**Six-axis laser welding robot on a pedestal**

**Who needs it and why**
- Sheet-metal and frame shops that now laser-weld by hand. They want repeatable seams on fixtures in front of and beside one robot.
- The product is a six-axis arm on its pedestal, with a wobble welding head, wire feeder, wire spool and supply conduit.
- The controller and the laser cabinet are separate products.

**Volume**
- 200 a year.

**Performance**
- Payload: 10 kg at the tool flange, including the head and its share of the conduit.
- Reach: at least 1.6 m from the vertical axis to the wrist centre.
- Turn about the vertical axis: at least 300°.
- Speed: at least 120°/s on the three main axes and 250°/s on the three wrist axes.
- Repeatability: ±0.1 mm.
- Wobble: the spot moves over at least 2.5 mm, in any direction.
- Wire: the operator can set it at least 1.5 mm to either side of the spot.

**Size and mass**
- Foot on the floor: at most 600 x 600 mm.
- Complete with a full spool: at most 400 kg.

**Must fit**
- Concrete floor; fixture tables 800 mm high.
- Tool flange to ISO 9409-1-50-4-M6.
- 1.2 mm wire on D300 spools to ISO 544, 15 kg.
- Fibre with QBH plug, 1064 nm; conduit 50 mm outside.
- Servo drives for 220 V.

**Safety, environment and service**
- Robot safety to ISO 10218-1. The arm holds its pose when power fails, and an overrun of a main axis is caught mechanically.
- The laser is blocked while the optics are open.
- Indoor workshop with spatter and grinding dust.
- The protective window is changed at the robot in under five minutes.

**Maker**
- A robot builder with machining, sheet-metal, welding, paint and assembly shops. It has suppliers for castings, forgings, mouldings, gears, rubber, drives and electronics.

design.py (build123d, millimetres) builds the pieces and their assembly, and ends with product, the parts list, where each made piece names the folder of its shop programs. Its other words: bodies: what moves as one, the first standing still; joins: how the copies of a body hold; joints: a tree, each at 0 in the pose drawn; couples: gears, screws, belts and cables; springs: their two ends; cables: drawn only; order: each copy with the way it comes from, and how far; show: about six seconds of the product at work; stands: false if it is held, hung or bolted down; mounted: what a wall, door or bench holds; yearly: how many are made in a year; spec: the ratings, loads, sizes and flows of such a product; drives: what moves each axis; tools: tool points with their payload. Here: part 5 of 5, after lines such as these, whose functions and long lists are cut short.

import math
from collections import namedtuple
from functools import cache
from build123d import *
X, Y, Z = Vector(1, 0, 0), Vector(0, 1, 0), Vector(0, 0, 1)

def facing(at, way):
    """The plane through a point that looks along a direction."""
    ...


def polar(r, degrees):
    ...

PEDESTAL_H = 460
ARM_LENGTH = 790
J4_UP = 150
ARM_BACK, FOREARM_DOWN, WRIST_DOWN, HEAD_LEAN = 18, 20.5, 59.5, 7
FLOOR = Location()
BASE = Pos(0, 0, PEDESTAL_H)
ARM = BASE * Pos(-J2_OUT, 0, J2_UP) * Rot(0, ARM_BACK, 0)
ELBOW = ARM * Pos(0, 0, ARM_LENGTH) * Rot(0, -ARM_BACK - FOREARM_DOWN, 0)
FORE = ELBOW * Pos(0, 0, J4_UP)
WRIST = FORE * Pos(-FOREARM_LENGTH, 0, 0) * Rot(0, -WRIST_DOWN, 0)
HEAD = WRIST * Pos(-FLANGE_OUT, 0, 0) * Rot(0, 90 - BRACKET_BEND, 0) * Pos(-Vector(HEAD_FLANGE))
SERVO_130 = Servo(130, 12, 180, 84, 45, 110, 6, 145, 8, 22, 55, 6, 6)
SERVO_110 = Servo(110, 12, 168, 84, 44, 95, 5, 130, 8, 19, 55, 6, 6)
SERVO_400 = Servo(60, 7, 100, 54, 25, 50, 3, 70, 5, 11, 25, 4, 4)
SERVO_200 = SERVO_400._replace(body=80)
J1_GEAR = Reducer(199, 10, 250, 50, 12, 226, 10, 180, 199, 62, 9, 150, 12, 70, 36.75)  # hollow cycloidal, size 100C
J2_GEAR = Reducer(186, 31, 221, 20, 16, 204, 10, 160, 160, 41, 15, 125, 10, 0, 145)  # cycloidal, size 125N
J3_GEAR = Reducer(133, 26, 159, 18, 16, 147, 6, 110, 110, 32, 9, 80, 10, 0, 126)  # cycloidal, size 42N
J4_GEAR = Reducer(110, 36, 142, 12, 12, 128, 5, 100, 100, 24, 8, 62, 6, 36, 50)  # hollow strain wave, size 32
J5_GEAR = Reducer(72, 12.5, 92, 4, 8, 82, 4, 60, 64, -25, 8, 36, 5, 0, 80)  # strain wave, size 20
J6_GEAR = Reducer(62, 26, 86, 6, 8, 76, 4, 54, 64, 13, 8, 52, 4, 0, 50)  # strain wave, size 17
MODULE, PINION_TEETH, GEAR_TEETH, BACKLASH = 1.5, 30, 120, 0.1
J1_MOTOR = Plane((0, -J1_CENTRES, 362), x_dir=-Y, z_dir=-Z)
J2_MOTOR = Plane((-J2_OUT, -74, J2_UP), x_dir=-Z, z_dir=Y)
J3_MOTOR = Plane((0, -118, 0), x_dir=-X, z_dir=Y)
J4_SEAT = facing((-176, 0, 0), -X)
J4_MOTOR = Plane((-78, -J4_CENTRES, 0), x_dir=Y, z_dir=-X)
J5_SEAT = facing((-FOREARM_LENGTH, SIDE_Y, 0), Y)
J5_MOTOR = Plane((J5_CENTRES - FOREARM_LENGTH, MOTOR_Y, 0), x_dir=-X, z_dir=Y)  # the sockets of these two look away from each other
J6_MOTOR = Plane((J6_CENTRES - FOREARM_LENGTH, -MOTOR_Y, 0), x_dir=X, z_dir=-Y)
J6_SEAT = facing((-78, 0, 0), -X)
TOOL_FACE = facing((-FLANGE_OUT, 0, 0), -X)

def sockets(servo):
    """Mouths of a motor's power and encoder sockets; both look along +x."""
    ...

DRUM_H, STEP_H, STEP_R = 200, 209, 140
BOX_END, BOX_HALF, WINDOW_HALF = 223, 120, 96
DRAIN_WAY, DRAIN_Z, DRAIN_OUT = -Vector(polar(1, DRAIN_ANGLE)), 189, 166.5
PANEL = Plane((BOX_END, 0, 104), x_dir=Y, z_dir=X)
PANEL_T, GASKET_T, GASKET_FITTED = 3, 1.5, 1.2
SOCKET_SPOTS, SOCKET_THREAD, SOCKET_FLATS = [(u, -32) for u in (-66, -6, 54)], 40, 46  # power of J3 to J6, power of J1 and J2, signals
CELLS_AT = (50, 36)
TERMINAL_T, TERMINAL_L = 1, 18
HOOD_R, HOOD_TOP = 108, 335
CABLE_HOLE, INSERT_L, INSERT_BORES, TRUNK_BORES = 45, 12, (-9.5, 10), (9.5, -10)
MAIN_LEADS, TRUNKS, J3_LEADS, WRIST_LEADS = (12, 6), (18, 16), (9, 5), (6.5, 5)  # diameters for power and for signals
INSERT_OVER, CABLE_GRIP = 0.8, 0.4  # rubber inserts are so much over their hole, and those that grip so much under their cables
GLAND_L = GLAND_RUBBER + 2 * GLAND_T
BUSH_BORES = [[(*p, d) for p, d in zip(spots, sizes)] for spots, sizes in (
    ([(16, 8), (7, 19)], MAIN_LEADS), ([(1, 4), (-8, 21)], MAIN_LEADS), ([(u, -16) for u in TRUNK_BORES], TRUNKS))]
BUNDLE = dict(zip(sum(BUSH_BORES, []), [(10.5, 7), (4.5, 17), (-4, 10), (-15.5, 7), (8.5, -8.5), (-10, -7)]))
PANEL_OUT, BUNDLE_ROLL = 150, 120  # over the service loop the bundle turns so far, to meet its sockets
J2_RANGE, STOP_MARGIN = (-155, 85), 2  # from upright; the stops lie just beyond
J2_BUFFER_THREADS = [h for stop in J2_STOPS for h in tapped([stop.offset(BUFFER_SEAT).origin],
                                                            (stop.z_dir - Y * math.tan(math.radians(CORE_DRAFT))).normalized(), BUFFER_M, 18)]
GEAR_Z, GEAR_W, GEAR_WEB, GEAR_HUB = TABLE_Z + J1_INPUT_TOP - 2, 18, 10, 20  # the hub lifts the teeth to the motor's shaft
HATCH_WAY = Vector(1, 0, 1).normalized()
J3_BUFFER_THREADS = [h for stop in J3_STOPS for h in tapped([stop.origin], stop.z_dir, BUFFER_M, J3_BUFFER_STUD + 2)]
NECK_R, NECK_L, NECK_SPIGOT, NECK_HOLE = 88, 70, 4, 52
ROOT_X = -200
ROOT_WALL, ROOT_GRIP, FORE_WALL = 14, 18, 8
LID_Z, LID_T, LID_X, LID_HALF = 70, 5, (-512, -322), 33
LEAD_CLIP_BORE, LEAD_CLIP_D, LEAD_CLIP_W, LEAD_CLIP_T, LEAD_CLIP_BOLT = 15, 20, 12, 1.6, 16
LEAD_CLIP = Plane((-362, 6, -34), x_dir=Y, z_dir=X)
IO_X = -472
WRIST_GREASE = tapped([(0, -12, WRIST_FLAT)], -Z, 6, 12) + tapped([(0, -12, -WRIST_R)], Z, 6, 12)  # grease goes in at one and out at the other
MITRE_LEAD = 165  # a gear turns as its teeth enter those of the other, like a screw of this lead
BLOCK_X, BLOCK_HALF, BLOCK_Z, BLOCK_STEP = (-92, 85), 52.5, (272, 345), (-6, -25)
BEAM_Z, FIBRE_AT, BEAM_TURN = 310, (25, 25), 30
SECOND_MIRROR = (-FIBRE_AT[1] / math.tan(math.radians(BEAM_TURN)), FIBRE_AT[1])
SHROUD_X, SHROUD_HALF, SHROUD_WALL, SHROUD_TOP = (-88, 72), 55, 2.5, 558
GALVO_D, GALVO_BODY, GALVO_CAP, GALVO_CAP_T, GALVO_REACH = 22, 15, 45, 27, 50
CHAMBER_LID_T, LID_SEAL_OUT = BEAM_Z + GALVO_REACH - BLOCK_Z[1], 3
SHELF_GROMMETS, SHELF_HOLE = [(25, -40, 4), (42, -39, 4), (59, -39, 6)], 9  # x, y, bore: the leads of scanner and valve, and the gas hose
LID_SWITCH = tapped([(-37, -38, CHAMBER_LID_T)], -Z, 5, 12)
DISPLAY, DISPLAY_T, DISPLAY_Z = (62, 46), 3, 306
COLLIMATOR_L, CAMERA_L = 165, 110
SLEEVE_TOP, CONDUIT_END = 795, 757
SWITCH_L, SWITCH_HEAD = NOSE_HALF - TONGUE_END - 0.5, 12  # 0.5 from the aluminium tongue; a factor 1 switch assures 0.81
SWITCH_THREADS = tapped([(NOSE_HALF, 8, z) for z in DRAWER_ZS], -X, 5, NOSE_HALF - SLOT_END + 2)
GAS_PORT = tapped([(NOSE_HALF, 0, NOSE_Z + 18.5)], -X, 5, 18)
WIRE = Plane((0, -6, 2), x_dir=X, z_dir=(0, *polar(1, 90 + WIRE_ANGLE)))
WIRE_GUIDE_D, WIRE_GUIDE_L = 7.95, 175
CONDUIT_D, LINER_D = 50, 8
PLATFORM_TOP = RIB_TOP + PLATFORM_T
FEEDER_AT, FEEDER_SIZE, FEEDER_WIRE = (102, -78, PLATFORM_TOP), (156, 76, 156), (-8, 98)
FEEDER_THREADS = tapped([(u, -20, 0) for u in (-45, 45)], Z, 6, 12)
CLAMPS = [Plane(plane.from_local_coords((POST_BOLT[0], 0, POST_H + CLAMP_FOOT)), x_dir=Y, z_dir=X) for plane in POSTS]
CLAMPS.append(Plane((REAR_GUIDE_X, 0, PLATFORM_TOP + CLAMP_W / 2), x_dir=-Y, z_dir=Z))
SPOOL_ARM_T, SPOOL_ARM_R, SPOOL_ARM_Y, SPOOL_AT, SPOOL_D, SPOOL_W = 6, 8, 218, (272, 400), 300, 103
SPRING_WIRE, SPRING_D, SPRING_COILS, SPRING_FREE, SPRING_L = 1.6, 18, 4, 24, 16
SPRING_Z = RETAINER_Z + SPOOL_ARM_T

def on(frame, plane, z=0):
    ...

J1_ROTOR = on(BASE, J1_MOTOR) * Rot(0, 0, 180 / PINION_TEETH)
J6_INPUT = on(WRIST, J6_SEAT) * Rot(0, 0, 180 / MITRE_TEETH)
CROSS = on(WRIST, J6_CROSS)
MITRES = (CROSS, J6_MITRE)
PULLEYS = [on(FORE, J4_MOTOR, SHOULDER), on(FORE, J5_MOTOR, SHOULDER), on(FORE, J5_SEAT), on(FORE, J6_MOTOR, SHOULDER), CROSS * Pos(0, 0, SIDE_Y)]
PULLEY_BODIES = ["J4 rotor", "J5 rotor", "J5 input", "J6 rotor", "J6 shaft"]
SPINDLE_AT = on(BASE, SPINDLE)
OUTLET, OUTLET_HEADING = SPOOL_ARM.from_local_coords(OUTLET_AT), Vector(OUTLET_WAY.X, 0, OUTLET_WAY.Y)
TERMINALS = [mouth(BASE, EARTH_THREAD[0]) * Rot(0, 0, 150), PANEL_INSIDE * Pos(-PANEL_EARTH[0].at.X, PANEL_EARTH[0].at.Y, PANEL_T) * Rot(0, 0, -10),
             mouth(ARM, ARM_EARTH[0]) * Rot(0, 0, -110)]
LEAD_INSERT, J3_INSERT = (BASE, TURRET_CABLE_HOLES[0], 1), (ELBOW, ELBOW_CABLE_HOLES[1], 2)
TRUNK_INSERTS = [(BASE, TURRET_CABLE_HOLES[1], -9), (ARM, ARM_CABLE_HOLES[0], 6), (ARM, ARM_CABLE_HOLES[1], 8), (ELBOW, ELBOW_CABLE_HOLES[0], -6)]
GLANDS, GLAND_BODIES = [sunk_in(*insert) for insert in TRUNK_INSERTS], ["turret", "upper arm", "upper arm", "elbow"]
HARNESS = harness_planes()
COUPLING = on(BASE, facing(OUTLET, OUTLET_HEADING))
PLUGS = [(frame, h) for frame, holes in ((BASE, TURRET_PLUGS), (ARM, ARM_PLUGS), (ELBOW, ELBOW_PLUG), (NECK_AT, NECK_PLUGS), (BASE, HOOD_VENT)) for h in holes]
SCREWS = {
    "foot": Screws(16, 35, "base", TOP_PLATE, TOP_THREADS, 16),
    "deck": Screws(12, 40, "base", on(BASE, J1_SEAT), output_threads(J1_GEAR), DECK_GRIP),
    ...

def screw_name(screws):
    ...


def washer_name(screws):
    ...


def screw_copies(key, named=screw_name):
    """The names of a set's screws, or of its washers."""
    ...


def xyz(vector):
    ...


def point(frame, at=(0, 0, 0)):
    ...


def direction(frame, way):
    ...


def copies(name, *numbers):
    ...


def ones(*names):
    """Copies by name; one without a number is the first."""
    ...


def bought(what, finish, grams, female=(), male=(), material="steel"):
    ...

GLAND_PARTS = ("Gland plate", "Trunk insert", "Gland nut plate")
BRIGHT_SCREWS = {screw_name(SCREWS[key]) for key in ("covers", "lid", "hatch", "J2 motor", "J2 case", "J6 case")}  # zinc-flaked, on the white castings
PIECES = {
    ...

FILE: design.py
    "Wire feeder": bought("four-roll wire feeder 24 V 80 W", "#cfcfcf paint", 5500, FEEDER_THREADS),
    "Wire spool": {**bought("D300 spool with 15 kg of welding wire", "#1b1b1b plastic", 15700), "prop": True},
    **{screw_name(s): {"bought": f"{s.standard} M{s.m}x{s.length}", **({"finish": "zinc steel"} if screw_name(s) in BRIGHT_SCREWS else {})}
       for s in SCREWS.values()},
}

BODIES = {
    "base": ones("Base", "J1 reducer output"),
    "turret": ones("Turret", "Shaft seal", "J1 dog", "J1 reducer case", "J2 reducer case", "Spool arm", "Spindle", "Spool retainer", "Brake washer",
                   "Liner coupling", "Coupling nut", "Lead insert", "Pinion bearing outer", "Tube bush", "Grease plug-8", "Large dowel-3", "Brake stud",
                   "Brake spring", "Brake nut")
    + [copy for name in ("Buffer", "Servo 130 case", "Servo 130 O-ring", "Spacer", "Grease plug") for copy in copies(name, 1, 2)],
    "upper arm": ones("Upper arm", "J2 reducer output", "J3 reducer output", "Ring terminal-3") + copies("Grease plug", 3, 4) + copies("Diamond pin", 2, 3),
    "elbow": ones("Elbow", "Elbow cover", "Elbow gasket", "Port lid", "Port gasket", "J3 lead insert", "Servo 110 O-ring",
                  "J3 reducer case", "Servo 110 case", "Neck", "J4 reducer case", "J4 motor plate", "Servo 400 case", "J4 belt",
                  "Platform", "Rear guide", "Rear cap", "Wire feeder") + copies("Pillar", 1, 2, 3, 4) + copies("Post", 1, 2) + copies("Clamp foot", 1, 2)
    + copies("Clamp cap", 1, 2) + copies("Grease plug", 5, 6, 7) + copies("J3 buffer", 1, 2),
    "forearm": ones("Forearm", "J4 reducer output", "Cable sleeve", "End cap", "Forearm lid", "Signal socket", "J5 reducer case", "Bearing carrier",
                    "Wrist bearing outer", "J5 belt", "J6 belt", "Lid gasket", "Root lid", "Root gasket", "Lead clip", "Dowel", "Diamond pin-4")
    + [copy for name in ("Forearm cover", "Forearm gasket", "Wrist motor plate", "Servo 200 case") for copy in copies(name, 1, 2)],
    "wrist": ones("Wrist", "J5 reducer output", "Trunnion", "Trunnion O-ring", "Wrist seal", "Wrist bearing inner", "J6 reducer case")
    + copies("Shaft bearing outer", 1, 2) + copies("Wrist plug", 1, 2),
    "tool": ones("Tool flange", "J6 reducer output", "Adapter", "Head bracket", "Optics block", "Fold mirror", "Chamber lid", "Collimator",
                 "Camera", "Status display", "Shroud", "Shroud cap",
                 "Conduit sleeve", "Nose block", "Focus lens", "Protective window", "Nozzle tube", "Nozzle", "Guide arm",
                 "Guide holder", "Guide adjuster", "Adjuster nut", "Wire guide", "Tip nut", "Gas valve",
                 "Gas fitting", "Drawer switch-3", "Drawer", "Lens drawer", "Lid seal", "Nose O-ring", "Camera O-ring", "Collimator O-ring", "Hose grommet")
    + copies("Dowel", 2, 3, 4) + copies("Small dowel", *range(1, 6)) + copies("Diamond pin", 5, 6) + copies("Small diamond pin", 1, 2, 3, 4)
    + copies("Drawer O-ring", 1, 2, 3, 4)
    + [copy for name in ("Galvanometer", "Scanner O-ring", "Drawer switch", "Lock ring", "Lead grommet") for copy in copies(name, 1, 2)],
    "J1 input": ones("J1 reducer input", "Centre gear"),
    "J1 rotor": ones("Servo 130 rotor", "Pinion", "Pinion stub", "Pinion bearing inner"),
    "J2 rotor": ones("Servo 130 rotor-2", "J2 reducer input"),
    "J3 rotor": ones("Servo 110 rotor", "J3 reducer input"),
    "J4 input": ones("J4 reducer input", "Large pulley"),
    "J4 rotor": ones("Servo 400 rotor"),
    "J5 input": ones("J5 reducer input"),
    "J5 rotor": ones("Servo 200 rotor"),
    "J6 input": ones("J6 reducer input", "Left-hand mitre gear", "Mitre key-2", "Mitre shim-2", "Mitre washer-2"),
    "J6 shaft": ones("Cross shaft", "Bearing spacer", "Key", "Mitre gear", "Mitre key", "Mitre shim", "Mitre washer") + copies("Shaft bearing inner", 1, 2),
    "J6 rotor": ones("Servo 200 rotor-2"),
    "spool": ones("Wire spool"),
}
for number, body in enumerate(PULLEY_BODIES, 1):
    BODIES[body] += copies("Small pulley", number) + copies("Pulley disc", number)
for number, body in enumerate(GLAND_BODIES, 1):
    BODIES[body] += [f"{name}-{number}" for name in GLAND_PARTS]
for key, screws in SCREWS.items():
    BODIES[screws.body] += screw_copies(key) + (screw_copies(key, washer_name) if screws.washer else [])


def hinge(name, carrier, moves, place, way=Z, span=None):
    return {"name": name, "type": "hinge", "on": carrier, "moves": moves, "at": point(place), "axis": direction(place, way),
            **({"range": span} if span else {})}


# J1 to J3 have hard stops just beyond their ranges. Within the ranges the controller keeps head and forearm clear of the other links,
# and the wrist within the reach of the conduit.
ELBOW_DOWN = ARM_BACK + FOREARM_DOWN
JOINTS = [
    hinge("J1", "base", "turret", BASE * Pos(0, 0, DRUM_H), Z, [-170, 170]),
    hinge("J2", "turret", "upper arm", ARM, Y, [limit - ARM_BACK for limit in J2_RANGE]),
    hinge("J3", "upper arm", "elbow", ELBOW, Y, [ELBOW_DOWN - 83, ELBOW_DOWN + 150]),
    hinge("J4", "elbow", "forearm", on(FORE, J4_SEAT), Z, [-180, 180]),
    hinge("J5", "forearm", "wrist", WRIST, Y, [WRIST_DOWN - 135, WRIST_DOWN + 135]),
    hinge("J6", "wrist", "tool", on(WRIST, J6_SEAT), Z, [-360, 360]),
    *[hinge(body, carrier, body, place) for body, carrier, place in (
        ("J1 input", "turret", BASE * Pos(0, 0, GEAR_Z)), ("J1 rotor", "turret", J1_ROTOR), ("J2 rotor", "turret", on(BASE, J2_MOTOR)),
        ("J3 rotor", "elbow", on(ELBOW, J3_MOTOR)),
        ("J4 input", "elbow", on(FORE, J4_SEAT)), ("J4 rotor", "elbow", on(FORE, J4_MOTOR)), ("J5 input", "forearm", on(FORE, J5_SEAT)),
        ("J5 rotor", "forearm", on(FORE, J5_MOTOR)),
        ("J6 input", "wrist", J6_INPUT), ("J6 shaft", "wrist", CROSS), ("J6 rotor", "forearm", on(FORE, J6_MOTOR)))],
    {**hinge("spool", "turret", "spool", SPINDLE_AT), "holds_by": ones("Brake washer", "Wire spool")},
]

COUPLES = [
    *[{"follows": follows, "drive": axis, "ratio": ratio, "between": ones(f"{axis} reducer input", f"{axis} reducer output"), "unit": True}
      for follows, axis, ratio in (
        ("J1 input", "J1", -J1_GEAR.ratio), ("J2 rotor", "J2", J2_GEAR.ratio), ("J3 rotor", "J3", -J3_GEAR.ratio),
        ("J4 input", "J4", -J4_GEAR.ratio), ("J5 input", "J5", -J5_GEAR.ratio), ("J6 input", "J6", -J6_GEAR.ratio))],
    {"follows": "J1 rotor", "drive": "J1 input", "ratio": GEAR_TEETH / PINION_TEETH, "between": ones("Pinion", "Centre gear")},
    {"follows": "J4 rotor", "drive": "J4 input", "between": ones("Small pulley", "Large pulley"), "belt": "J4 belt-1"},
    {"follows": "J5 rotor", "drive": "J5 input", "between": copies("Small pulley", 2, 3), "belt": "J5 belt-1"},
    {"follows": "J6 shaft", "drive": "J6 input", "ratio": -1, "between": ones("Mitre gear", "Left-hand mitre gear")},
    {"follows": "J6 rotor", "drive": "J6 shaft", "between": copies("Small pulley", 4, 5), "belt": "J6 belt-1"},
]

# Torques are the lesser of the reducer's rating and the motor's torque through its gearing.
DRIVES = [{"joint": axis, "by": copies(f"{servo} case", k) + copies(f"{servo} rotor", k), "rated": rated, "peak": peak, "speed": speed, "brake": True,
           **({"with": "J5"} if axis == "J6" else {})}
          for axis, servo, k, rated, peak, speed in (("J1", "Servo 130", 1, 980, 2450, 145), ("J2", "Servo 130", 2, 1100, 3000, 140),
                                                     ("J3", "Servo 110", 1, 400, 1000, 165),
                                                     ("J4", "Servo 400", 1, 75, 210, 330), ("J5", "Servo 200", 1, 38, 95, 360),
                                                     ("J6", "Servo 200", 2, 21, 44, 600))]

JOINS = [
    *[["Column-1", f"{name}-1", "weld"] for name in ("Floor plate", "Top plate")],
    *[[rib, f"{name}-1", "weld"] for rib in copies("Rib", 1, 2, 3, 4) for name in ("Column", "Floor plate", "Top plate")],
    *[["Harness insert-1", half, "clamp"] for half in copies("Harness clamp", 1, 2)],
    *[[standoff, "Connector panel-1", "press"] for standoff in copies("Standoff", 1, 2, 3, 4)],
    *[[f"{dowel}-{k}", f"{name}-1", "press"] for dowel, holders in (
        ("Dowel", ["Forearm", "Adapter", "Adapter", "Optics block"]), ("Large dowel", ["Top plate"] * 2 + ["Spindle"]),
        ("Small dowel", ["Optics block", "Nose block", "Nose block", "Optics block", "Nose block"]),
        ("Diamond pin", ["Base", "Upper arm", "Upper arm", "Forearm", "Adapter", "Optics block"]),
        ("Small diamond pin", ["Tool flange", "Optics block", "Optics block", "Nose block"])) for k, name in enumerate(holders, 1)],
    *[[*ones(a, b), "press"] for a, b in (
        ("Shaft seal", "Turret"), ("Tube bush", "Turret"), ("End cap", "Forearm"), ("Lead insert", "Turret"), ("Trunk insert", "Turret"),
        ("Trunk insert-2", "Upper arm"), ("Trunk insert-3", "Upper arm"), ("Trunk insert-4", "Elbow"), ("J3 lead insert", "Elbow"), ("Wrist seal", "Trunnion"),
        ("Drawer O-ring", "Lens drawer"), ("Drawer O-ring-2", "Drawer"), ("Drawer O-ring-3", "Lens drawer"), ("Drawer O-ring-4", "Drawer"),
        ("Pinion stub", "Pinion"), ("Pinion bearing inner", "Pinion stub"),
        ("Wrist bearing inner", "Trunnion"), ("Shaft bearing inner", "Cross shaft"), ("Shaft bearing inner-2", "Cross shaft"),
        ("Bearing spacer", "Cross shaft"))],
    *[[*ones(a, b), "glue"] for a, b in (
        ("Wrist bearing outer", "Bearing carrier"), ("Shaft bearing outer", "Trunnion"), ("Shaft bearing outer-2", "Trunnion"),
        ("Fold mirror", "Optics block"), ("Status display", "Optics block"), ("Brake washer", "Spool retainer"))],
]


def put(frame, way, travel, *names):
    return {"put": ones(*names), "from": direction(frame, way), "travel": travel}


def put_by(frame, moves, *names):
    """By several straight moves, listed from its place outward."""
    return {"put": ones(*names), "path": [xyz(Vector(point(frame, move)) - frame.position) for move in moves]}


def start(*names):
    return {"put": ones(*names)}


def group(name, *steps):
    return {"group": name, "steps": list(steps)}


def bring(frame, way, travel, name):
    return {"put": [f"@{name}"], "from": direction(frame, way), "travel": travel}


def screw_in(*keys, further=12):
    """A step for each direction of each set."""
    steps = []
    for key in keys:
        s, ways = SCREWS[key], {}
        if s.washer:
            steps.append(put(s.frame, -s.holes[0].way, further, *screw_copies(key, washer_name)))
        for copy, hole in zip(screw_copies(key), s.holes):
            ways.setdefault(tuple(direction(s.frame, -hole.way)), []).append(copy)
        steps += [{"put": names, "from": list(way), "travel": s.length + further} for way, names in ways.items()]
    return steps


def plug_in(*numbers):
    return [put(PLUGS[k - 1][0], -PLUGS[k - 1][1].way, 25, f"Grease plug-{k}") for k in numbers]


def reducer(axis):
    return [f"{axis} reducer {part}" for part in ("case", "output", "input")]


def servo(name, number=1):
    return [f"{name} case-{number}", f"{name} rotor-{number}"]


def coaxial_drive(axis, frame, motor, o_ring):
    case, output, input_gear = reducer(axis)
    return [put(frame, Y, 60, case, output), *screw_in(f"{axis} case"),
            group(f"{axis} motor", start(*motor), put(frame, Y, 70, input_gear), *screw_in(f"{axis} input", further=100)),
            put(frame, -Y, 20, o_ring), bring(frame, -Y, 180, f"{axis} motor"), *screw_in(f"{axis} motor")]


def pulley_on(number):
    return put(PULLEYS[number - 1], Z, 30, f"Small pulley-{number}")


def disc_on(number):
    return [put(PULLEYS[number - 1], Z, 10, f"Pulley disc-{number}"), *screw_in(f"{PULLEY_BODIES[number - 1]} disc")]


def mitre_on(number, gear):
    place = MITRES[number - 1]
    return [put(place, -Z, 25, f"Mitre shim-{number}"), put(place, X, 15, f"Mitre key-{number}"), put(place, -Z, 25, gear),
            put(place, -Z, 10, f"Mitre washer-{number}"), *screw_in(f"mitre {number}")]


def wrist_motor(axis, plane, number, pulley_number):
    """It is plugged in at the middle of the bay, and then slid to its end."""
    place = on(FORE, plane)
    return [group(f"{axis} motor", start(f"Wrist motor plate-{number}"), put(place, -Z, 40, *servo("Servo 200", number)), *screw_in(f"{axis} motor"),
                  pulley_on(pulley_number)), {**put_by(place, [(-30, 0, 0), (0, 0, 130)]), "put": [f"@{axis} motor"]}]


ORDER = [
    start("Floor plate"), put(FLOOR, Z, 50, "Column"), *[put(Rot(0, 0, 90 * k), X, 140, f"Rib-{k + 1}") for k in range(4)], put(FLOOR, Z, 50, "Top plate"),
    put(FLOOR, Z, 30, *copies("Large dowel", 1, 2)),
    group("J1",
          group("J1 reducer", start(*reducer("J1")), put(BASE, Z, 30, "Centre gear"), *screw_in("centre gear")),
          start("Turret"), put(BASE, -Z, 80, "Shaft seal"), bring(BASE, -Z, 60, "J1 reducer"), *screw_in("J1 case"), put(BASE, -Z, 30, "J1 dog"),
          *screw_in("dog"),
          group("base", start("Base"), put(BASE, Z, 30, "Diamond pin"), put(BASE, Z, 30, "Tube O-ring"), put(BASE, Z, 40, "Cable tube"),
                *screw_in("cable tube"), put(BASE, Z, 30, "J1 stop"), *screw_in("J1 stop"),
                *[put(BASE, -Z, 150, name) for name in ("Harness clamp", "Harness insert", "Harness clamp-2")], *screw_in("harness clamp"),
                put(BASE, -DRAIN_WAY, 20, "Drain plug")),
          bring(BASE, -Z, 170, "base"), *screw_in("deck")),
    bring(FLOOR, Z, 50, "J1"), *screw_in("foot"), put(BASE, Z, 30, "Tube bush"),
    group("panel", start("Connector panel"), put(BASE, X, 20, *copies("Standoff", 1, 2, 3, 4)), put(BASE, X, 30, *copies("Base socket", 1, 2)),
          put(BASE, X, 30, "Encoder socket"), put(BASE, -X, 30, *copies("Socket nut", 1, 2, 3)),
          put(BASE, -X, 20, "Battery board"), *screw_in("board"), put(BASE, -X, 20, "Battery pack"), *screw_in("cells"),
          *screw_in("panel earth"), put(BASE, -X, 20, "Ring terminal-2"), put(BASE, -X, 20, "Earth nut")),

    put(BASE, X, 30, "Ring terminal"), *screw_in("earth"), put(BASE, X, 20, "Panel gasket"), bring(BASE, X, PANEL_OUT, "panel"), *screw_in("panel"),
    group("J1 motor",
          group("pinion", start("Pinion"), put(BASE, -Z, 20, "Pinion stub"), put(BASE, -Z, 20, "Pinion bearing outer", "Pinion bearing inner")),
          start(*servo("Servo 130")), bring(BASE, -Z, 70, "pinion"), *screw_in("pinion")), put(BASE, Z, 20, "Servo 130 O-ring"),
    bring(BASE, Z, 110, "J1 motor"), *screw_in("J1 motor"),
    *coaxial_drive("J2", BASE, servo("Servo 130", 2), "Servo 130 O-ring-2"),
    *[put(BASE, -h.way, 20, f"Buffer-{k}") for k, h in enumerate(J2_BUFFER_THREADS, 1)], *plug_in(1, 2, 8),
    group("upper arm", start("Upper arm"), put(ARM, -Y, 30, *copies("Diamond pin", 2, 3))), bring(ARM, Y, 60, "upper arm"), *screw_in("J2 output"),
    put(ARM, Y, 20, "Ring terminal-3"), *screw_in("arm earth"),
    group("elbow", start("Elbow"), *[put(ELBOW, -h.way, 20, f"J3 buffer-{k}") for k, h in enumerate(J3_BUFFER_THREADS, 1)],
          *coaxial_drive("J3", ELBOW, servo("Servo 110"), "Servo 110 O-ring")),
    bring(ELBOW, -Y, 120, "elbow"), *screw_in("J3 output"), *plug_in(3, 4, 5),
    put(BASE, X, 18, "Lead insert"), put(ELBOW, -Z, 18, "J3 lead insert"),
    *[step for k, place in enumerate(GLANDS, 1) for step in (put(place, -Z, GLAND_L + 4, *(f"{name}-{k}" for name in GLAND_PARTS)), *screw_in(f"gland {k}"))],
    group("J4", start("Neck"), put(FORE, -X, 120, *reducer("J4")), *screw_in("J4 case"), put(FORE, X, 30, "Large pulley"), *screw_in("J4 pulley"),
          put(FORE, X, 20, *copies("Pillar", 1, 2, 3, 4)),
          group("J4 motor", start("J4 motor plate"), put(FORE, X, 40, *servo("Servo 400")), *screw_in("J4 motor"), pulley_on(1),
                put(FORE, -X, 30, "J4 belt"), *disc_on(1)),
          bring(FORE, X, 50, "J4 motor"), *screw_in("pillars"), *plug_in(6, 7)),
    {**put_by(FORE, [(-NECK_SPIGOT - 0.5, 0, 0), (0, 28, 0), (-200, 0, 0)]), "put": ["@J4"]}, *screw_in("neck"), put(FORE, -X, 130, "Cable sleeve"),
    group("forearm", start("Forearm"), put(FORE, X, 30, "Dowel", "Diamond pin-4")), bring(FORE, -X, 30, "forearm"),
    *[put_by(FORE, [(-45, 0, 0), (0, 130, 0)], *screw_copies("root", named)) for named in (washer_name, screw_name)],
    put(FORE, -X, 200, "End cap"), put(FORE, -X, 140, "Wrist"), put(FORE, Y, 50, *reducer("J5")), *screw_in("J5 case"),
    *screw_in("J5 output", further=90), *[put(WRIST, -h.way, 15, f"Wrist plug-{k}") for k, h in enumerate(WRIST_GREASE, 1)],
    group("trunnion",
          group("cross shaft", start("Cross shaft"), put(CROSS, Z, 55, "Shaft bearing outer", "Shaft bearing inner"), put(CROSS, Z, 45, "Bearing spacer"),
                put(CROSS, Z, 45, "Wrist seal"), put(CROSS, Z, 35, "Shaft bearing outer-2", "Shaft bearing inner-2"), put(CROSS, X, 15, "Key"),
                *mitre_on(1, "Mitre gear")),
          start("Trunnion"), put(CROSS, Z, 20, "Wrist bearing outer", "Wrist bearing inner"), put(CROSS, -Z, 15, "Trunnion O-ring"),
          bring(CROSS, -Z, 60, "cross shaft")),
    bring(CROSS, Z, 60, "trunnion"), *screw_in("trunnion"), put(CROSS, Z, 40, "Bearing carrier"), *screw_in("carrier"),
    group("J6", start(*reducer("J6")), *mitre_on(2, "Left-hand mitre gear")),
    {**bring(WRIST, -X, 90, "J6"), "lead": -MITRE_LEAD, "at": point(WRIST)}, *screw_in("J6 case"),
    group("flange", start("Tool flange"), put(WRIST, X, 15, "Small diamond pin")), bring(WRIST, -X, 20, "flange"), *screw_in("flange"),
    *wrist_motor("J5", J5_MOTOR, 1, 2), *wrist_motor("J6", J6_MOTOR, 2, 4), pulley_on(3), pulley_on(5), put(FORE, Y, 30, "J5 belt"),
    put(FORE, -Y, 30, "J6 belt"),
    *screw_in("motor plates"), *disc_on(2), *disc_on(3), *disc_on(4), *disc_on(5),
    *[put(FORE, way, 40, f"{name}-{k}") for k, way in ((1, Y), (2, -Y)) for name in ("Forearm gasket", "Forearm cover")], *screw_in("covers"),
    put(FORE, Z, 130, "Lead clip"), *screw_in("lead clip", further=120),
    put(FORE, Z, 20, "Lid gasket"), put(FORE, Z, 20, "Forearm lid"), *screw_in("lid"), put(FORE, Z, 20, "Signal socket"), *screw_in("socket"),
    put(FORE, Y, 20, "Root gasket"), put(FORE, Y, 20, "Root lid"), *screw_in("root lid"),
    put(ELBOW, -Y, 20, "Port gasket"), put(ELBOW, -Y, 20, "Port lid"), *screw_in("port"),
    put(ELBOW, HATCH_WAY, 30, "Elbow gasket"), put(ELBOW, HATCH_WAY, 30, "Elbow cover"), *screw_in("hatch"),
    group("platform", start("Platform"),
          *[step for k in (1, 2) for step in (group(f"post {k}", start(f"Post-{k}"), put(ELBOW, Z, 20, f"Clamp foot-{k}"), *screw_in(f"clamp {k}")),
                                              bring(ELBOW, Z, 30, f"post {k}"))], *screw_in("posts"),
          put(ELBOW, -Y, 120, "Wire feeder"), *screw_in("feeder"), put(ELBOW, Z, 20, "Rear guide"), *screw_in("rear guide")),
    bring(ELBOW, Z, 30, "platform"), *screw_in("platform"),
    *[step for k, cap in enumerate(("Clamp cap-1", "Clamp cap-2", "Rear cap"), 1)
      for step in (put(on(ELBOW, CLAMPS[k - 1]), Y, 20, cap), *screw_in(f"clamp cap {k}"))],
    put(BASE, Y, 20, *copies("Spacer", 1, 2)), group("spool arm", start("Spool arm"), put(BASE, Y, 20, "Spindle"), *screw_in("spindle")),
    bring(BASE, Y, 30, "spool arm"), *screw_in("spool arm"),
    put(COUPLING, Z, 20, "Liner coupling"), put(COUPLING, -Z, 15, "Coupling nut"), put(BASE, Y, 20, "Large dowel-3"), put(BASE, Y, 30, "Brake stud"),
    put(BASE, Y, 180, "Wire spool"), group("retainer", start("Spool retainer"), put(BASE, -Y, 20, "Brake washer")), bring(BASE, Y, 70, "retainer"),
    put(BASE, Y, 50, "Brake spring"), put(BASE, Y, 35, "Brake nut"),
    group("head", start("Optics block"), put(HEAD, X, 20, "Dowel-4", "Diamond pin-6"), put(HEAD, -Z, 15, "Small dowel", "Small diamond pin-2"),
          put(HEAD, Z, 70, "Fold mirror"), put(HEAD, -Y, 40, "Scanner O-ring"), put(HEAD, -Y, 110, "Galvanometer"), *screw_in("scanner 1"),
          put(HEAD, -X, 20, "Status display"), put(HEAD, Z, 30, "Small dowel-4", "Small diamond pin-3"),
          group("chamber lid", start("Chamber lid"), put(HEAD, -Z, 10, "Lid seal"), put(HEAD, Z, 20, *copies("Lead grommet", 1, 2), "Hose grommet"),
                put(HEAD, Z, 15, "Drawer switch-3")),
          bring(HEAD, Z, 30, "chamber lid"), *screw_in("chamber"), put(HEAD, Z, 15, "Scanner O-ring-2", "Collimator O-ring", "Camera O-ring"),
          put(HEAD, Z, 70, "Galvanometer-2"), *screw_in("scanner 2"), put(HEAD, Z, 20, "Collimator", "Camera"),
          put(HEAD, -Z, 15, "Nose O-ring"), put(HEAD, -Z, 20, "Nose block"), *screw_in("nose"),
          put(HEAD, -X, 15, *copies("Small dowel", 2, 3)), put(HEAD, X, 15, *copies("Drawer switch", 1, 2)),
          *[step for k, drawer, optic in ((1, "Lens drawer", "Focus lens"), (2, "Drawer", "Protective window")) for step in (
              group(f"drawer {k}", start(drawer), put(HEAD, Z, 15, optic), put(HEAD, Z, 15, f"Lock ring-{k}"), put(HEAD, -Z, 15, f"Drawer O-ring-{k}"),
                    put(HEAD, Z, 15, f"Drawer O-ring-{k + 2}")),
              bring(HEAD, -X, 50, f"drawer {k}"))],
          *screw_in("drawers"), put(HEAD, -Z, 30, "Nozzle tube"), *screw_in("nozzle tube"), put(HEAD, -Z, 25, "Nozzle"), put(HEAD, X, 12, "Gas fitting"),
          put(HEAD, -Z, 20, "Gas valve"), *screw_in("valve", "blank"),
          put(HEAD, -Y, 15, "Small dowel-5", "Small diamond pin-4"), put(HEAD, -Y, 20, "Guide arm"), *screw_in("guide arm"),
          group("adjuster", start("Guide adjuster"), put(HEAD, -X, 25, "Adjuster nut")), bring(HEAD, X, 20, "adjuster"),
          group("wire guide", start("Guide holder"), put(HEAD, WIRE.z_dir, 120, "Wire guide"), *screw_in("wire guide"), put(HEAD, -WIRE.z_dir, 70, "Tip nut")),
          bring(HEAD, -X, 40, "wire guide"), *screw_in("holder"),
          put(HEAD, Z, 190, "Shroud"), *screw_in("shroud"), put(HEAD, Z, 25, "Shroud cap"), *screw_in("cap"), put(HEAD, Z, 35, "Conduit sleeve"),
          *screw_in("sleeve", "sleeve side"),
          put(HEAD, X, 20, "Head bracket"), *screw_in("bracket")),
    group("adapter", start("Adapter"), put(WRIST, X, 20, "Dowel-2"), put(WRIST, -X, 20, "Dowel-3", "Diamond pin-5")),
    bring(WRIST, -X, 20, "adapter"), bring(WRIST, -X, 20, "head"), *screw_in("tool"),
]

FRAMES = {"base": BASE, "turret": BASE, "upper arm": ARM, "elbow": ELBOW, "forearm": FORE, "tool": HEAD}


def cable(d, finish, *runs):
    """Each run is a link and points in its frame; a point may name its heading as well, (x, y, z, way)."""
    stops = [(body, Vector(point(FRAMES[body], p[:3])), direction(FRAMES[body], p[3]) if len(p) > 3 else None) for body, *points in runs for p in points]
    spots = [at for _, at, _ in stops]
    legs = [(b - a).normalized() for a, b in zip(spots, spots[1:])]
    return {"d": d, "finish": finish, "through": [[body, xyz(at), way or xyz((before + after).normalized())]
                                                  for (body, at, way), before, after in zip(stops, legs[:1] + legs, legs + legs[-1:])]}


def plugged(plane, servo_size, which, run_in):
    """The last points of a lead, straight into a motor's power (0) or encoder (1) socket."""
    at = plane.from_local_coords(sockets(servo_size)[which])
    return [(*(at + plane.x_dir * run_in), -plane.x_dir), (*at, -plane.x_dir)]


def socket_pin(number, u, v):
    return PANEL.from_local_coords((SOCKET_SPOTS[number][0] + u, SOCKET_SPOTS[number][1] + v, GASKET_FITTED + PANEL_T - 16))


def from_base(bore, *pin):
    """From a socket round the service loop to the clamp, and round the twist loop and up the J1 tube to the bush."""
    x, y, _ = bore
    return (("base", (*socket_pin(*pin), -X), *[(*plane.from_local_coords(BUNDLE[bore]), plane.z_dir) for plane in HARNESS]),
            ("turret", (x, y, HOOD_TOP - 8, Z), (x, y, HOOD_TOP + 3, Z)))


def through(insert, which, sense=1):
    """Straight through the bore for power (0) or signals (1) of an insert or a gland."""
    _, hole, depth = insert
    plane, (length, bores) = facing(hole.at, hole.way), (GLAND_L, TRUNK_BORES) if insert in TRUNK_INSERTS else (INSERT_L, INSERT_BORES)
    return [(*plane.from_local_coords((bores[which], 0, depth + z)), hole.way * sense) for z in (0, length)[::sense]]


def trunk(which):
    """From the J1 tube through the turret's far side, into the upper arm along the J2 axis, and out to the elbow along the J3 axis."""
    u, (x, y, _), (wall, low, high, inlet) = TRUNK_BORES[which], BUSH_BORES[2][which], TRUNK_INSERTS
    return (("turret", (x, y, 350, Z), *through(wall, which, -1), (u - 10, 150, 398), (u - 41, 261 + u / 2, 389),
             (u - 117, 333 + u / 2, 461)),
            ("upper arm", (u, 250, 22, -Y), *through(low, which), (u - 4, 152, 230), (u - 14, 145, 430), (u - 6, 108, 610), *through(high, which, -1),
             (u, 200, ARM_LENGTH - 6, Y)),
            ("elbow", (u - 13, 272, 58), (u - 40, 226, 149), *through(inlet, which)))


def from_inlet(which, u, v):
    """Where a lead leaves the sleeve of the power (0) or signal (1) trunk, inside the elbow."""
    return (*(Vector(through(TRUNK_INSERTS[3], which)[1][:3]) + Vector(u, 0, v)), -Y)


# The leads to the forearm lie in a free loop over the J4 motor, which takes its share of J4's twist: points and headings
J4_LOOP = [((-54, -20, 194), (0, -1, 0.1)), ((-12, -62, 194), (1, 0, 0)), ((28, -22, 189), (0, 1, -0.2)), ((-12, 16, 170), (-1, 0, -0.35)),
           ((-88, 0, J4_UP), (-1, 0, 0))]


def into_forearm(which, d, angle):
    """From the elbow's inlet round the loop and through the hollow J4 reducer to the clip; the angle is the lead's place in the bundle."""
    y, z = polar((LEAD_CLIP_BORE + CABLE_GRIP - d) / 2, angle)
    sections = [Plane(at, x_dir=Vector(way).cross(Z), z_dir=way) for at, way in J4_LOOP]
    return (("elbow", from_inlet(which, -y / 2, z / 2), *[(*plane.from_local_coords((y, -z)), plane.z_dir) for plane in sections]),
            ("forearm", (ROOT_X - ROOT_GRIP - 10, y, z, -X), *[(*LEAD_CLIP.from_local_coords((y, z, side * LEAD_CLIP_W / 2)), -X) for side in (1, -1)]))


def to_earth(body, terminal, *way):
    """From a ring terminal on a link."""
    place = FRAMES[body].inverse() * terminal
    return cable(3.5, "green plastic", (body, (*point(place, (TERMINAL_L, 0, 3.2)), Vector(direction(place, X))), *way))


def to_wrist_motor(plane, which):
    """The leads of J5 pass over both motors and turn back into its sockets."""
    ends = plugged(plane, SERVO_200, which, 22)
    x, y, _, _ = ends[0]
    return "forearm", *([(-475, y, 43, -X), (x, y, 43, -X), (x - 21.5, y, 21.5, -Z)] if plane is J5_MOTOR else []), *ends


def from_conduit(d, finish, x, y, *way):
    """A lead of the head, from the conduit's end down through the sleeve."""
    return cable(d, finish, ("tool", (x, y, CONDUIT_END, -Z), (x, y, SHROUD_TOP - 14, -Z), *way))


def through_shelf(number):
    return [(*SHELF_GROMMETS[number][:2], BLOCK_Z[1] + z, -Z) for z in (25, -2)]


LID_TOP = BLOCK_Z[1] + CHAMBER_LID_T
LEAD_GREY, LINER_BLACK = "#d4d4d2 plastic", "#1b1b1b plastic"
WIRE_IN, WIRE_OUT = ((FEEDER_AT[0] + side * (FEEDER_SIZE[0] / 2 + 18), FEEDER_AT[1] + FEEDER_WIRE[0], FEEDER_AT[2] + FEEDER_WIRE[1]) for side in (1, -1))

# Rails, all from the controller and the laser source, which stand in cabinets of their own with their fuses:
#   Motor phases, 3 x 220 V from six servo drivers. J1 and J2: 11 A, 33 A peak, 4 x 2.5 mm2, by one power socket with two poles a phase.
#     J3: 6 A, 18 A peak, 4 x 1.5 mm2. J4: 2.8 A, 8.4 A peak; J5 and J6: 1.6 A, 4.8 A peak; 4 x 0.75 mm2 each; these four by the other.
#     Each trunk is a sleeve round whole leads, which part in the elbow and run on unbroken to each motor's own plugs.
#   Brakes, 24 V, 3.6 A in all, from one relay output each, on a pair in each motor's power lead.
#   Stop circuit: the buttons on controller, pendant and laser source open one two-channel safety relay. It drops the drivers' contactors,
#     the brakes, the laser's enable, and the 24 V of feeder and gas valve. All three switches and the QBH socket's contact lie in that enable too.
#   Encoders, 5 V, 0.6 A, with a serial pair to each driver, by the encoder socket, the encoder leads and the signal trunk.
#   Encoder backup, 3.6 V, 0.5 mA, from the two cells through the battery board's diodes to the encoder socket.
#   Earth, 4 mm2, from the power sockets to a screw of its own on base and panel, and from the power trunk to one on the upper arm.
#     Each motor's earth core bonds the casting that it sits on.
#   User signals, 24 V, 1 A, by the signal trunk to the socket on the forearm. Feeder, 24 V, 3.5 A from its speed controller, by the same trunk.
#   Head, from the wobble controller in the laser source through the conduit: +-15 V, 2 A and a command pair for the servo driver in each scanner;
#     camera and display 12 V, 1 A, with video and a serial pair; gas valve and switches 24 V, 0.3 A; fibre, water and gas.
CABLES = [
    cable(MAIN_LEADS[0], LEAD_GREY, *from_base(BUSH_BORES[0][0], 1, -7, 6),
          ("turret", (54, -4, 388), (96, -85, 425), (92, -200, 440), (48, -272, 468), *plugged(J1_MOTOR, SERVO_130, 0, 12))),
    cable(MAIN_LEADS[1], LEAD_GREY, *from_base(BUSH_BORES[0][1], 2, -4, 11),
          ("turret", (50, 14, 420), (82, -80, 510), (75, -180, 550), (35, -238, 562), *plugged(J1_MOTOR, SERVO_130, 1, 10))),
    *[cable(MAIN_LEADS[which], LEAD_GREY, *from_base(BUSH_BORES[1][which], *pin),
            ("turret", *through(LEAD_INSERT, which), *way, *plugged(J2_MOTOR, SERVO_130, which, 12 + 13 * which)))
      for which, pin, *way in ((0, (1, 7, 6), (-98, -50, 372), (-122, -115, 346), (-142, -155, 340)),
                               (1, (2, 4, 11), (-112, -38, 376), (-140, -120, 326), (-156, -235, 340)))],
    *[cable(TRUNKS[which], LEAD_GREY, *from_base(BUSH_BORES[2][which], *pin), *trunk(which)) for which, pin in enumerate(((0, 0, 0), (2, -4, -6)))],
    *[cable(J3_LEADS[which], LEAD_GREY, ("elbow", from_inlet(which, 2, -4), (u - 15, 36, 134 + u / 2), (u + 80, 12, 112 + u / 2),
                                         *through(J3_INSERT, which, -1), (u + 134, -50, -50), (70, -150 - 25 * which, -72), (-60, y, -76), (-135, y, -38),
                                         *plugged(J3_MOTOR, SERVO_110, which, 12)))
      for which, (u, y) in enumerate(zip(INSERT_BORES, (-225, -308)))],
    *[cable(WRIST_LEADS[which], LEAD_GREY, ("elbow", from_inlet(which, 3, 3), *plugged(Plane(Pos(0, 0, J4_UP) * J4_MOTOR.location), SERVO_400, which, 22)))
      for which in (0, 1)],
    *[cable(WRIST_LEADS[which], LEAD_GREY, *into_forearm(which, WRIST_LEADS[which], angle), to_wrist_motor(plane, which))
      for plane, which, angle in ((J5_MOTOR, 0, 120), (J5_MOTOR, 1, 190), (J6_MOTOR, 0, 260), (J6_MOTOR, 1, 330))],
    cable(6, LEAD_GREY, *into_forearm(1, 6, 35), ("forearm", (-425, 13, 10), (IO_X + 14, 9, 44), (IO_X, 0, LID_Z + LID_T, Z))),
    *[cable(1.5, colour, ("base", (BOX_END - 5, CELLS_AT[0] - 31, z, -Y), (BOX_END - 22, 4, z), (BOX_END - 24, -10, z), (BOX_END - 10, -20, z, X)))
      for colour, z in (("red plastic", 149), (LINER_BLACK, 144), ("red plastic", 139))],
    *[cable(1.5, colour, ("base", (BOX_END - 10, -64, z, -X), (BOX_END - 34, -44, z - 18), (BOX_END - 34, 44, z - 44), (*socket_pin(2, 12, z - 134), X)))
      for colour, z in (("red plastic", 146), (LINER_BLACK, 143))],
    to_earth("base", TERMINALS[0], (188, 40, 36), (160, -30, 32), (175, -80, 32), (205, -60, 32), (172, -14, 46), (*socket_pin(1, -2, -14), X)),
    to_earth("base", TERMINALS[1], (200, -18, 38), (184, -48, 48), (*socket_pin(0, 8, -13), X)),
    to_earth("upper arm", TERMINALS[2], (12, 132, 42), (TRUNK_BORES[0], 174, 70)),
    cable(CONDUIT_D, "#262626 plastic", ("tool", (*FIBRE_AT, CONDUIT_END, Z), (*FIBRE_AT, 900), (60, 20, 1000), (135, 12, 1055)),
          ("forearm", (-686, 0, 567), (-533, 0, 528), (-329, 0, 468)),
          ("elbow", *[(*plane.origin, X) for plane in CLAMPS[:2]], (310, 0, 572), (425, 0, 512), (*CLAMPS[2].origin, -Z), (498, 0, 171),
           (425, 0, -25), (380, 0, -231)),
          ("turret", (611, 0, 997), (715, 0, 800), (745, 0, 620), (690, 0, 340), (650, 0, -100), (700, -120, -370)),
          ("base", (800, -420, CONDUIT_D / 2 - PEDESTAL_H, -Y))),
    cable(LINER_D, LINER_BLACK, ("elbow", (*WIRE_OUT, -X), (-70, -84, 370), (-155, -75, 410), (-282, -60, 503)),
          ("forearm", (-430, -45, 460), (-591, -40, 525)),
          ("tool", (177, -38, 1048), (89, -40, 1004), (57, -45, 894), (44, -70, 723), (40, -105, 526), (32, -128, 355), (12, -140, 225),
           (*WIRE.from_local_coords((0, 0, WIRE_GUIDE_L)), -WIRE.z_dir))),
    cable(1.2, "steel", ("turret", (SPOOL_AT[0] - 19, OUTLET.Y, SPOOL_AT[1] + 134.5), (*(OUTLET - OUTLET_HEADING * 15), OUTLET_HEADING),
                         (*(OUTLET + OUTLET_HEADING * 4), OUTLET_HEADING))),
    # This liner bows out sideways: it is 2.7 m long, for ends that stand 1.85 m apart with the arm stretched out
    cable(LINER_D, LINER_BLACK, ("turret", (*(OUTLET + OUTLET_HEADING * 4), OUTLET_HEADING), (*(OUTLET + OUTLET_HEADING * 26), OUTLET_HEADING),
                                 (600, 365, 620), (880, 570, 670), (1120, 750, 825), (1165, 770, 1005)),
          ("elbow", (800, 595, -335), (590, 310, -100), (445, 55, 70), (435, -58, 225), (412, -66, 315), (290, -82, 362), (*WIRE_IN, -X))),
    cable(1.2, "steel", ("tool", *[tuple(WIRE.from_local_coords((0, 0, z))) for z in (30, -70)])),
    cable(6, LEAD_GREY, ("elbow", (-58, 150, 166), (-42, 126, 208), (-5, 92, 262), (40, 48, 310),
                         (FEEDER_AT[0] - 50, FEEDER_AT[1] + FEEDER_SIZE[1] / 2 + 34, PLATFORM_TOP + 46, -Y))),
    cable(10, "yellow plastic", ("tool", (*FIBRE_AT, CONDUIT_END, -Z), (*FIBRE_AT, LID_TOP + COLLIMATOR_L, -Z))),
    *[cable(6, "blue plastic", ("tool", (x, y, CONDUIT_END, -Z), (x, y, LID_TOP + 140, -Z))) for x, y in ((27, 38), (33.5, 35))],
    from_conduit(4, LINER_BLACK, 16, 15, (0, 0, LID_TOP + CAMERA_L, -Z)),
    from_conduit(2.5, LINER_BLACK, 20, 10, (0, -26, 480), (*(LID_SWITCH[0].at + Z * (BLOCK_Z[1] + SWITCH_HEAD)), -Z)),
    from_conduit(4, LINER_BLACK, 12, 28, (-42, 18, 470), (-79.5, 0, 380, -Z), (-79.5, 0, DISPLAY_Z + 12.5, -Z), (BLOCK_X[0], 0, DISPLAY_Z, -X)),
    from_conduit(4, LINER_BLACK, 16, 35, (-25, 32, 480), (*SECOND_MIRROR, LID_TOP + GALVO_CAP_T, -Z)),
    from_conduit(4, LINER_BLACK, 24, 12, (28, -25, 480), *through_shelf(0), (*SHELF_GROMMETS[0][:2], BEAM_Z + GALVO_CAP / 2, -Z)),
    from_conduit(4, LINER_BLACK, 31, 13, (42, -25, 470), *through_shelf(1), (52, -47, 318), (64, -47, 280), (90, -18, 245, Y)),
    from_conduit(6, LINER_BLACK, 37, 19, (58, -4, 480), *through_shelf(2), (66, -39, 295), (108, -48, 250), (108, -18, 236, Y)),
    *[from_conduit(2.5, LINER_BLACK, 39, y, (54, y, 480, -Z), (54, y, BLOCK_Z[0], -Z), (*(h.at + X * SWITCH_HEAD), -X))
      for h, y in zip(SWITCH_THREADS, (24.5, 27.5))],
    cable(6, LINER_BLACK, ("tool", (72, 0, 228, -X), (*(GAS_PORT[0].at + X * 18), -X), (*(GAS_PORT[0].at + X * 5), -X))),
]

SHOW = [((-29, -41, 17, 32, 17, -50), 0, 1.2, False), ((-15, -34, 8, 33, 24, -39), 40, 0.7, True), ((1, -31, 5, 31, 31, -22), 80, 0.7, True),
        ((18, -34, 9, 21, 35, 2), 120, 0.7, True),
        ((86, -20, 10, 0, 60, 0), 120, 1, False), ((-86, -30, 35, 0, -8, 0), 120, 1.8, False), ((0, 0, 0, 0, 0, 0), 120, 1, False)]

product = {
    "name": "Six-axis laser welding robot",
    "yearly": 200,
    "pieces": PIECES,
    "bodies": BODIES,
    "joins": JOINS,
    "joints": JOINTS,
    "couples": COUPLES,
    "drives": DRIVES,
    "tools": [{"on": "Tool flange-1", "at": point(on(WRIST, TOOL_FACE)), "payload_kg": 10}],
    "springs": [{"copy": "Brake spring-1", "from": ["turret", point(SPINDLE_AT, Z * SPRING_Z)],
                 "to": ["turret", point(SPINDLE_AT, Z * (SPRING_Z + SPRING_L))]}],
    "cables": CABLES,
    "order": ORDER,
    "show": [{"move": {**dict(zip(("J1", "J2", "J3", "J4", "J5", "J6"), pose)), "spool": spool}, "seconds": seconds, "steady": welding}
             for pose, spool, seconds, welding in SHOW],
    "stands": False,
    "mounted": ["Floor plate-1"],
    # An estimate: arm 200 kg, pedestal 95, head 8, feeder and carrier 13, spool and holder 20.
    "spec": {"grams": 336000, "mates": [["Tool flange-1", "PCD 50"]],
             "flows": [{"of": "argon", "bar": 0.05, "in": point(HEAD, GAS_PORT[0].at + X * 10), "out": point(HEAD, (0, 0, 3)), "bore": 2}]},
}
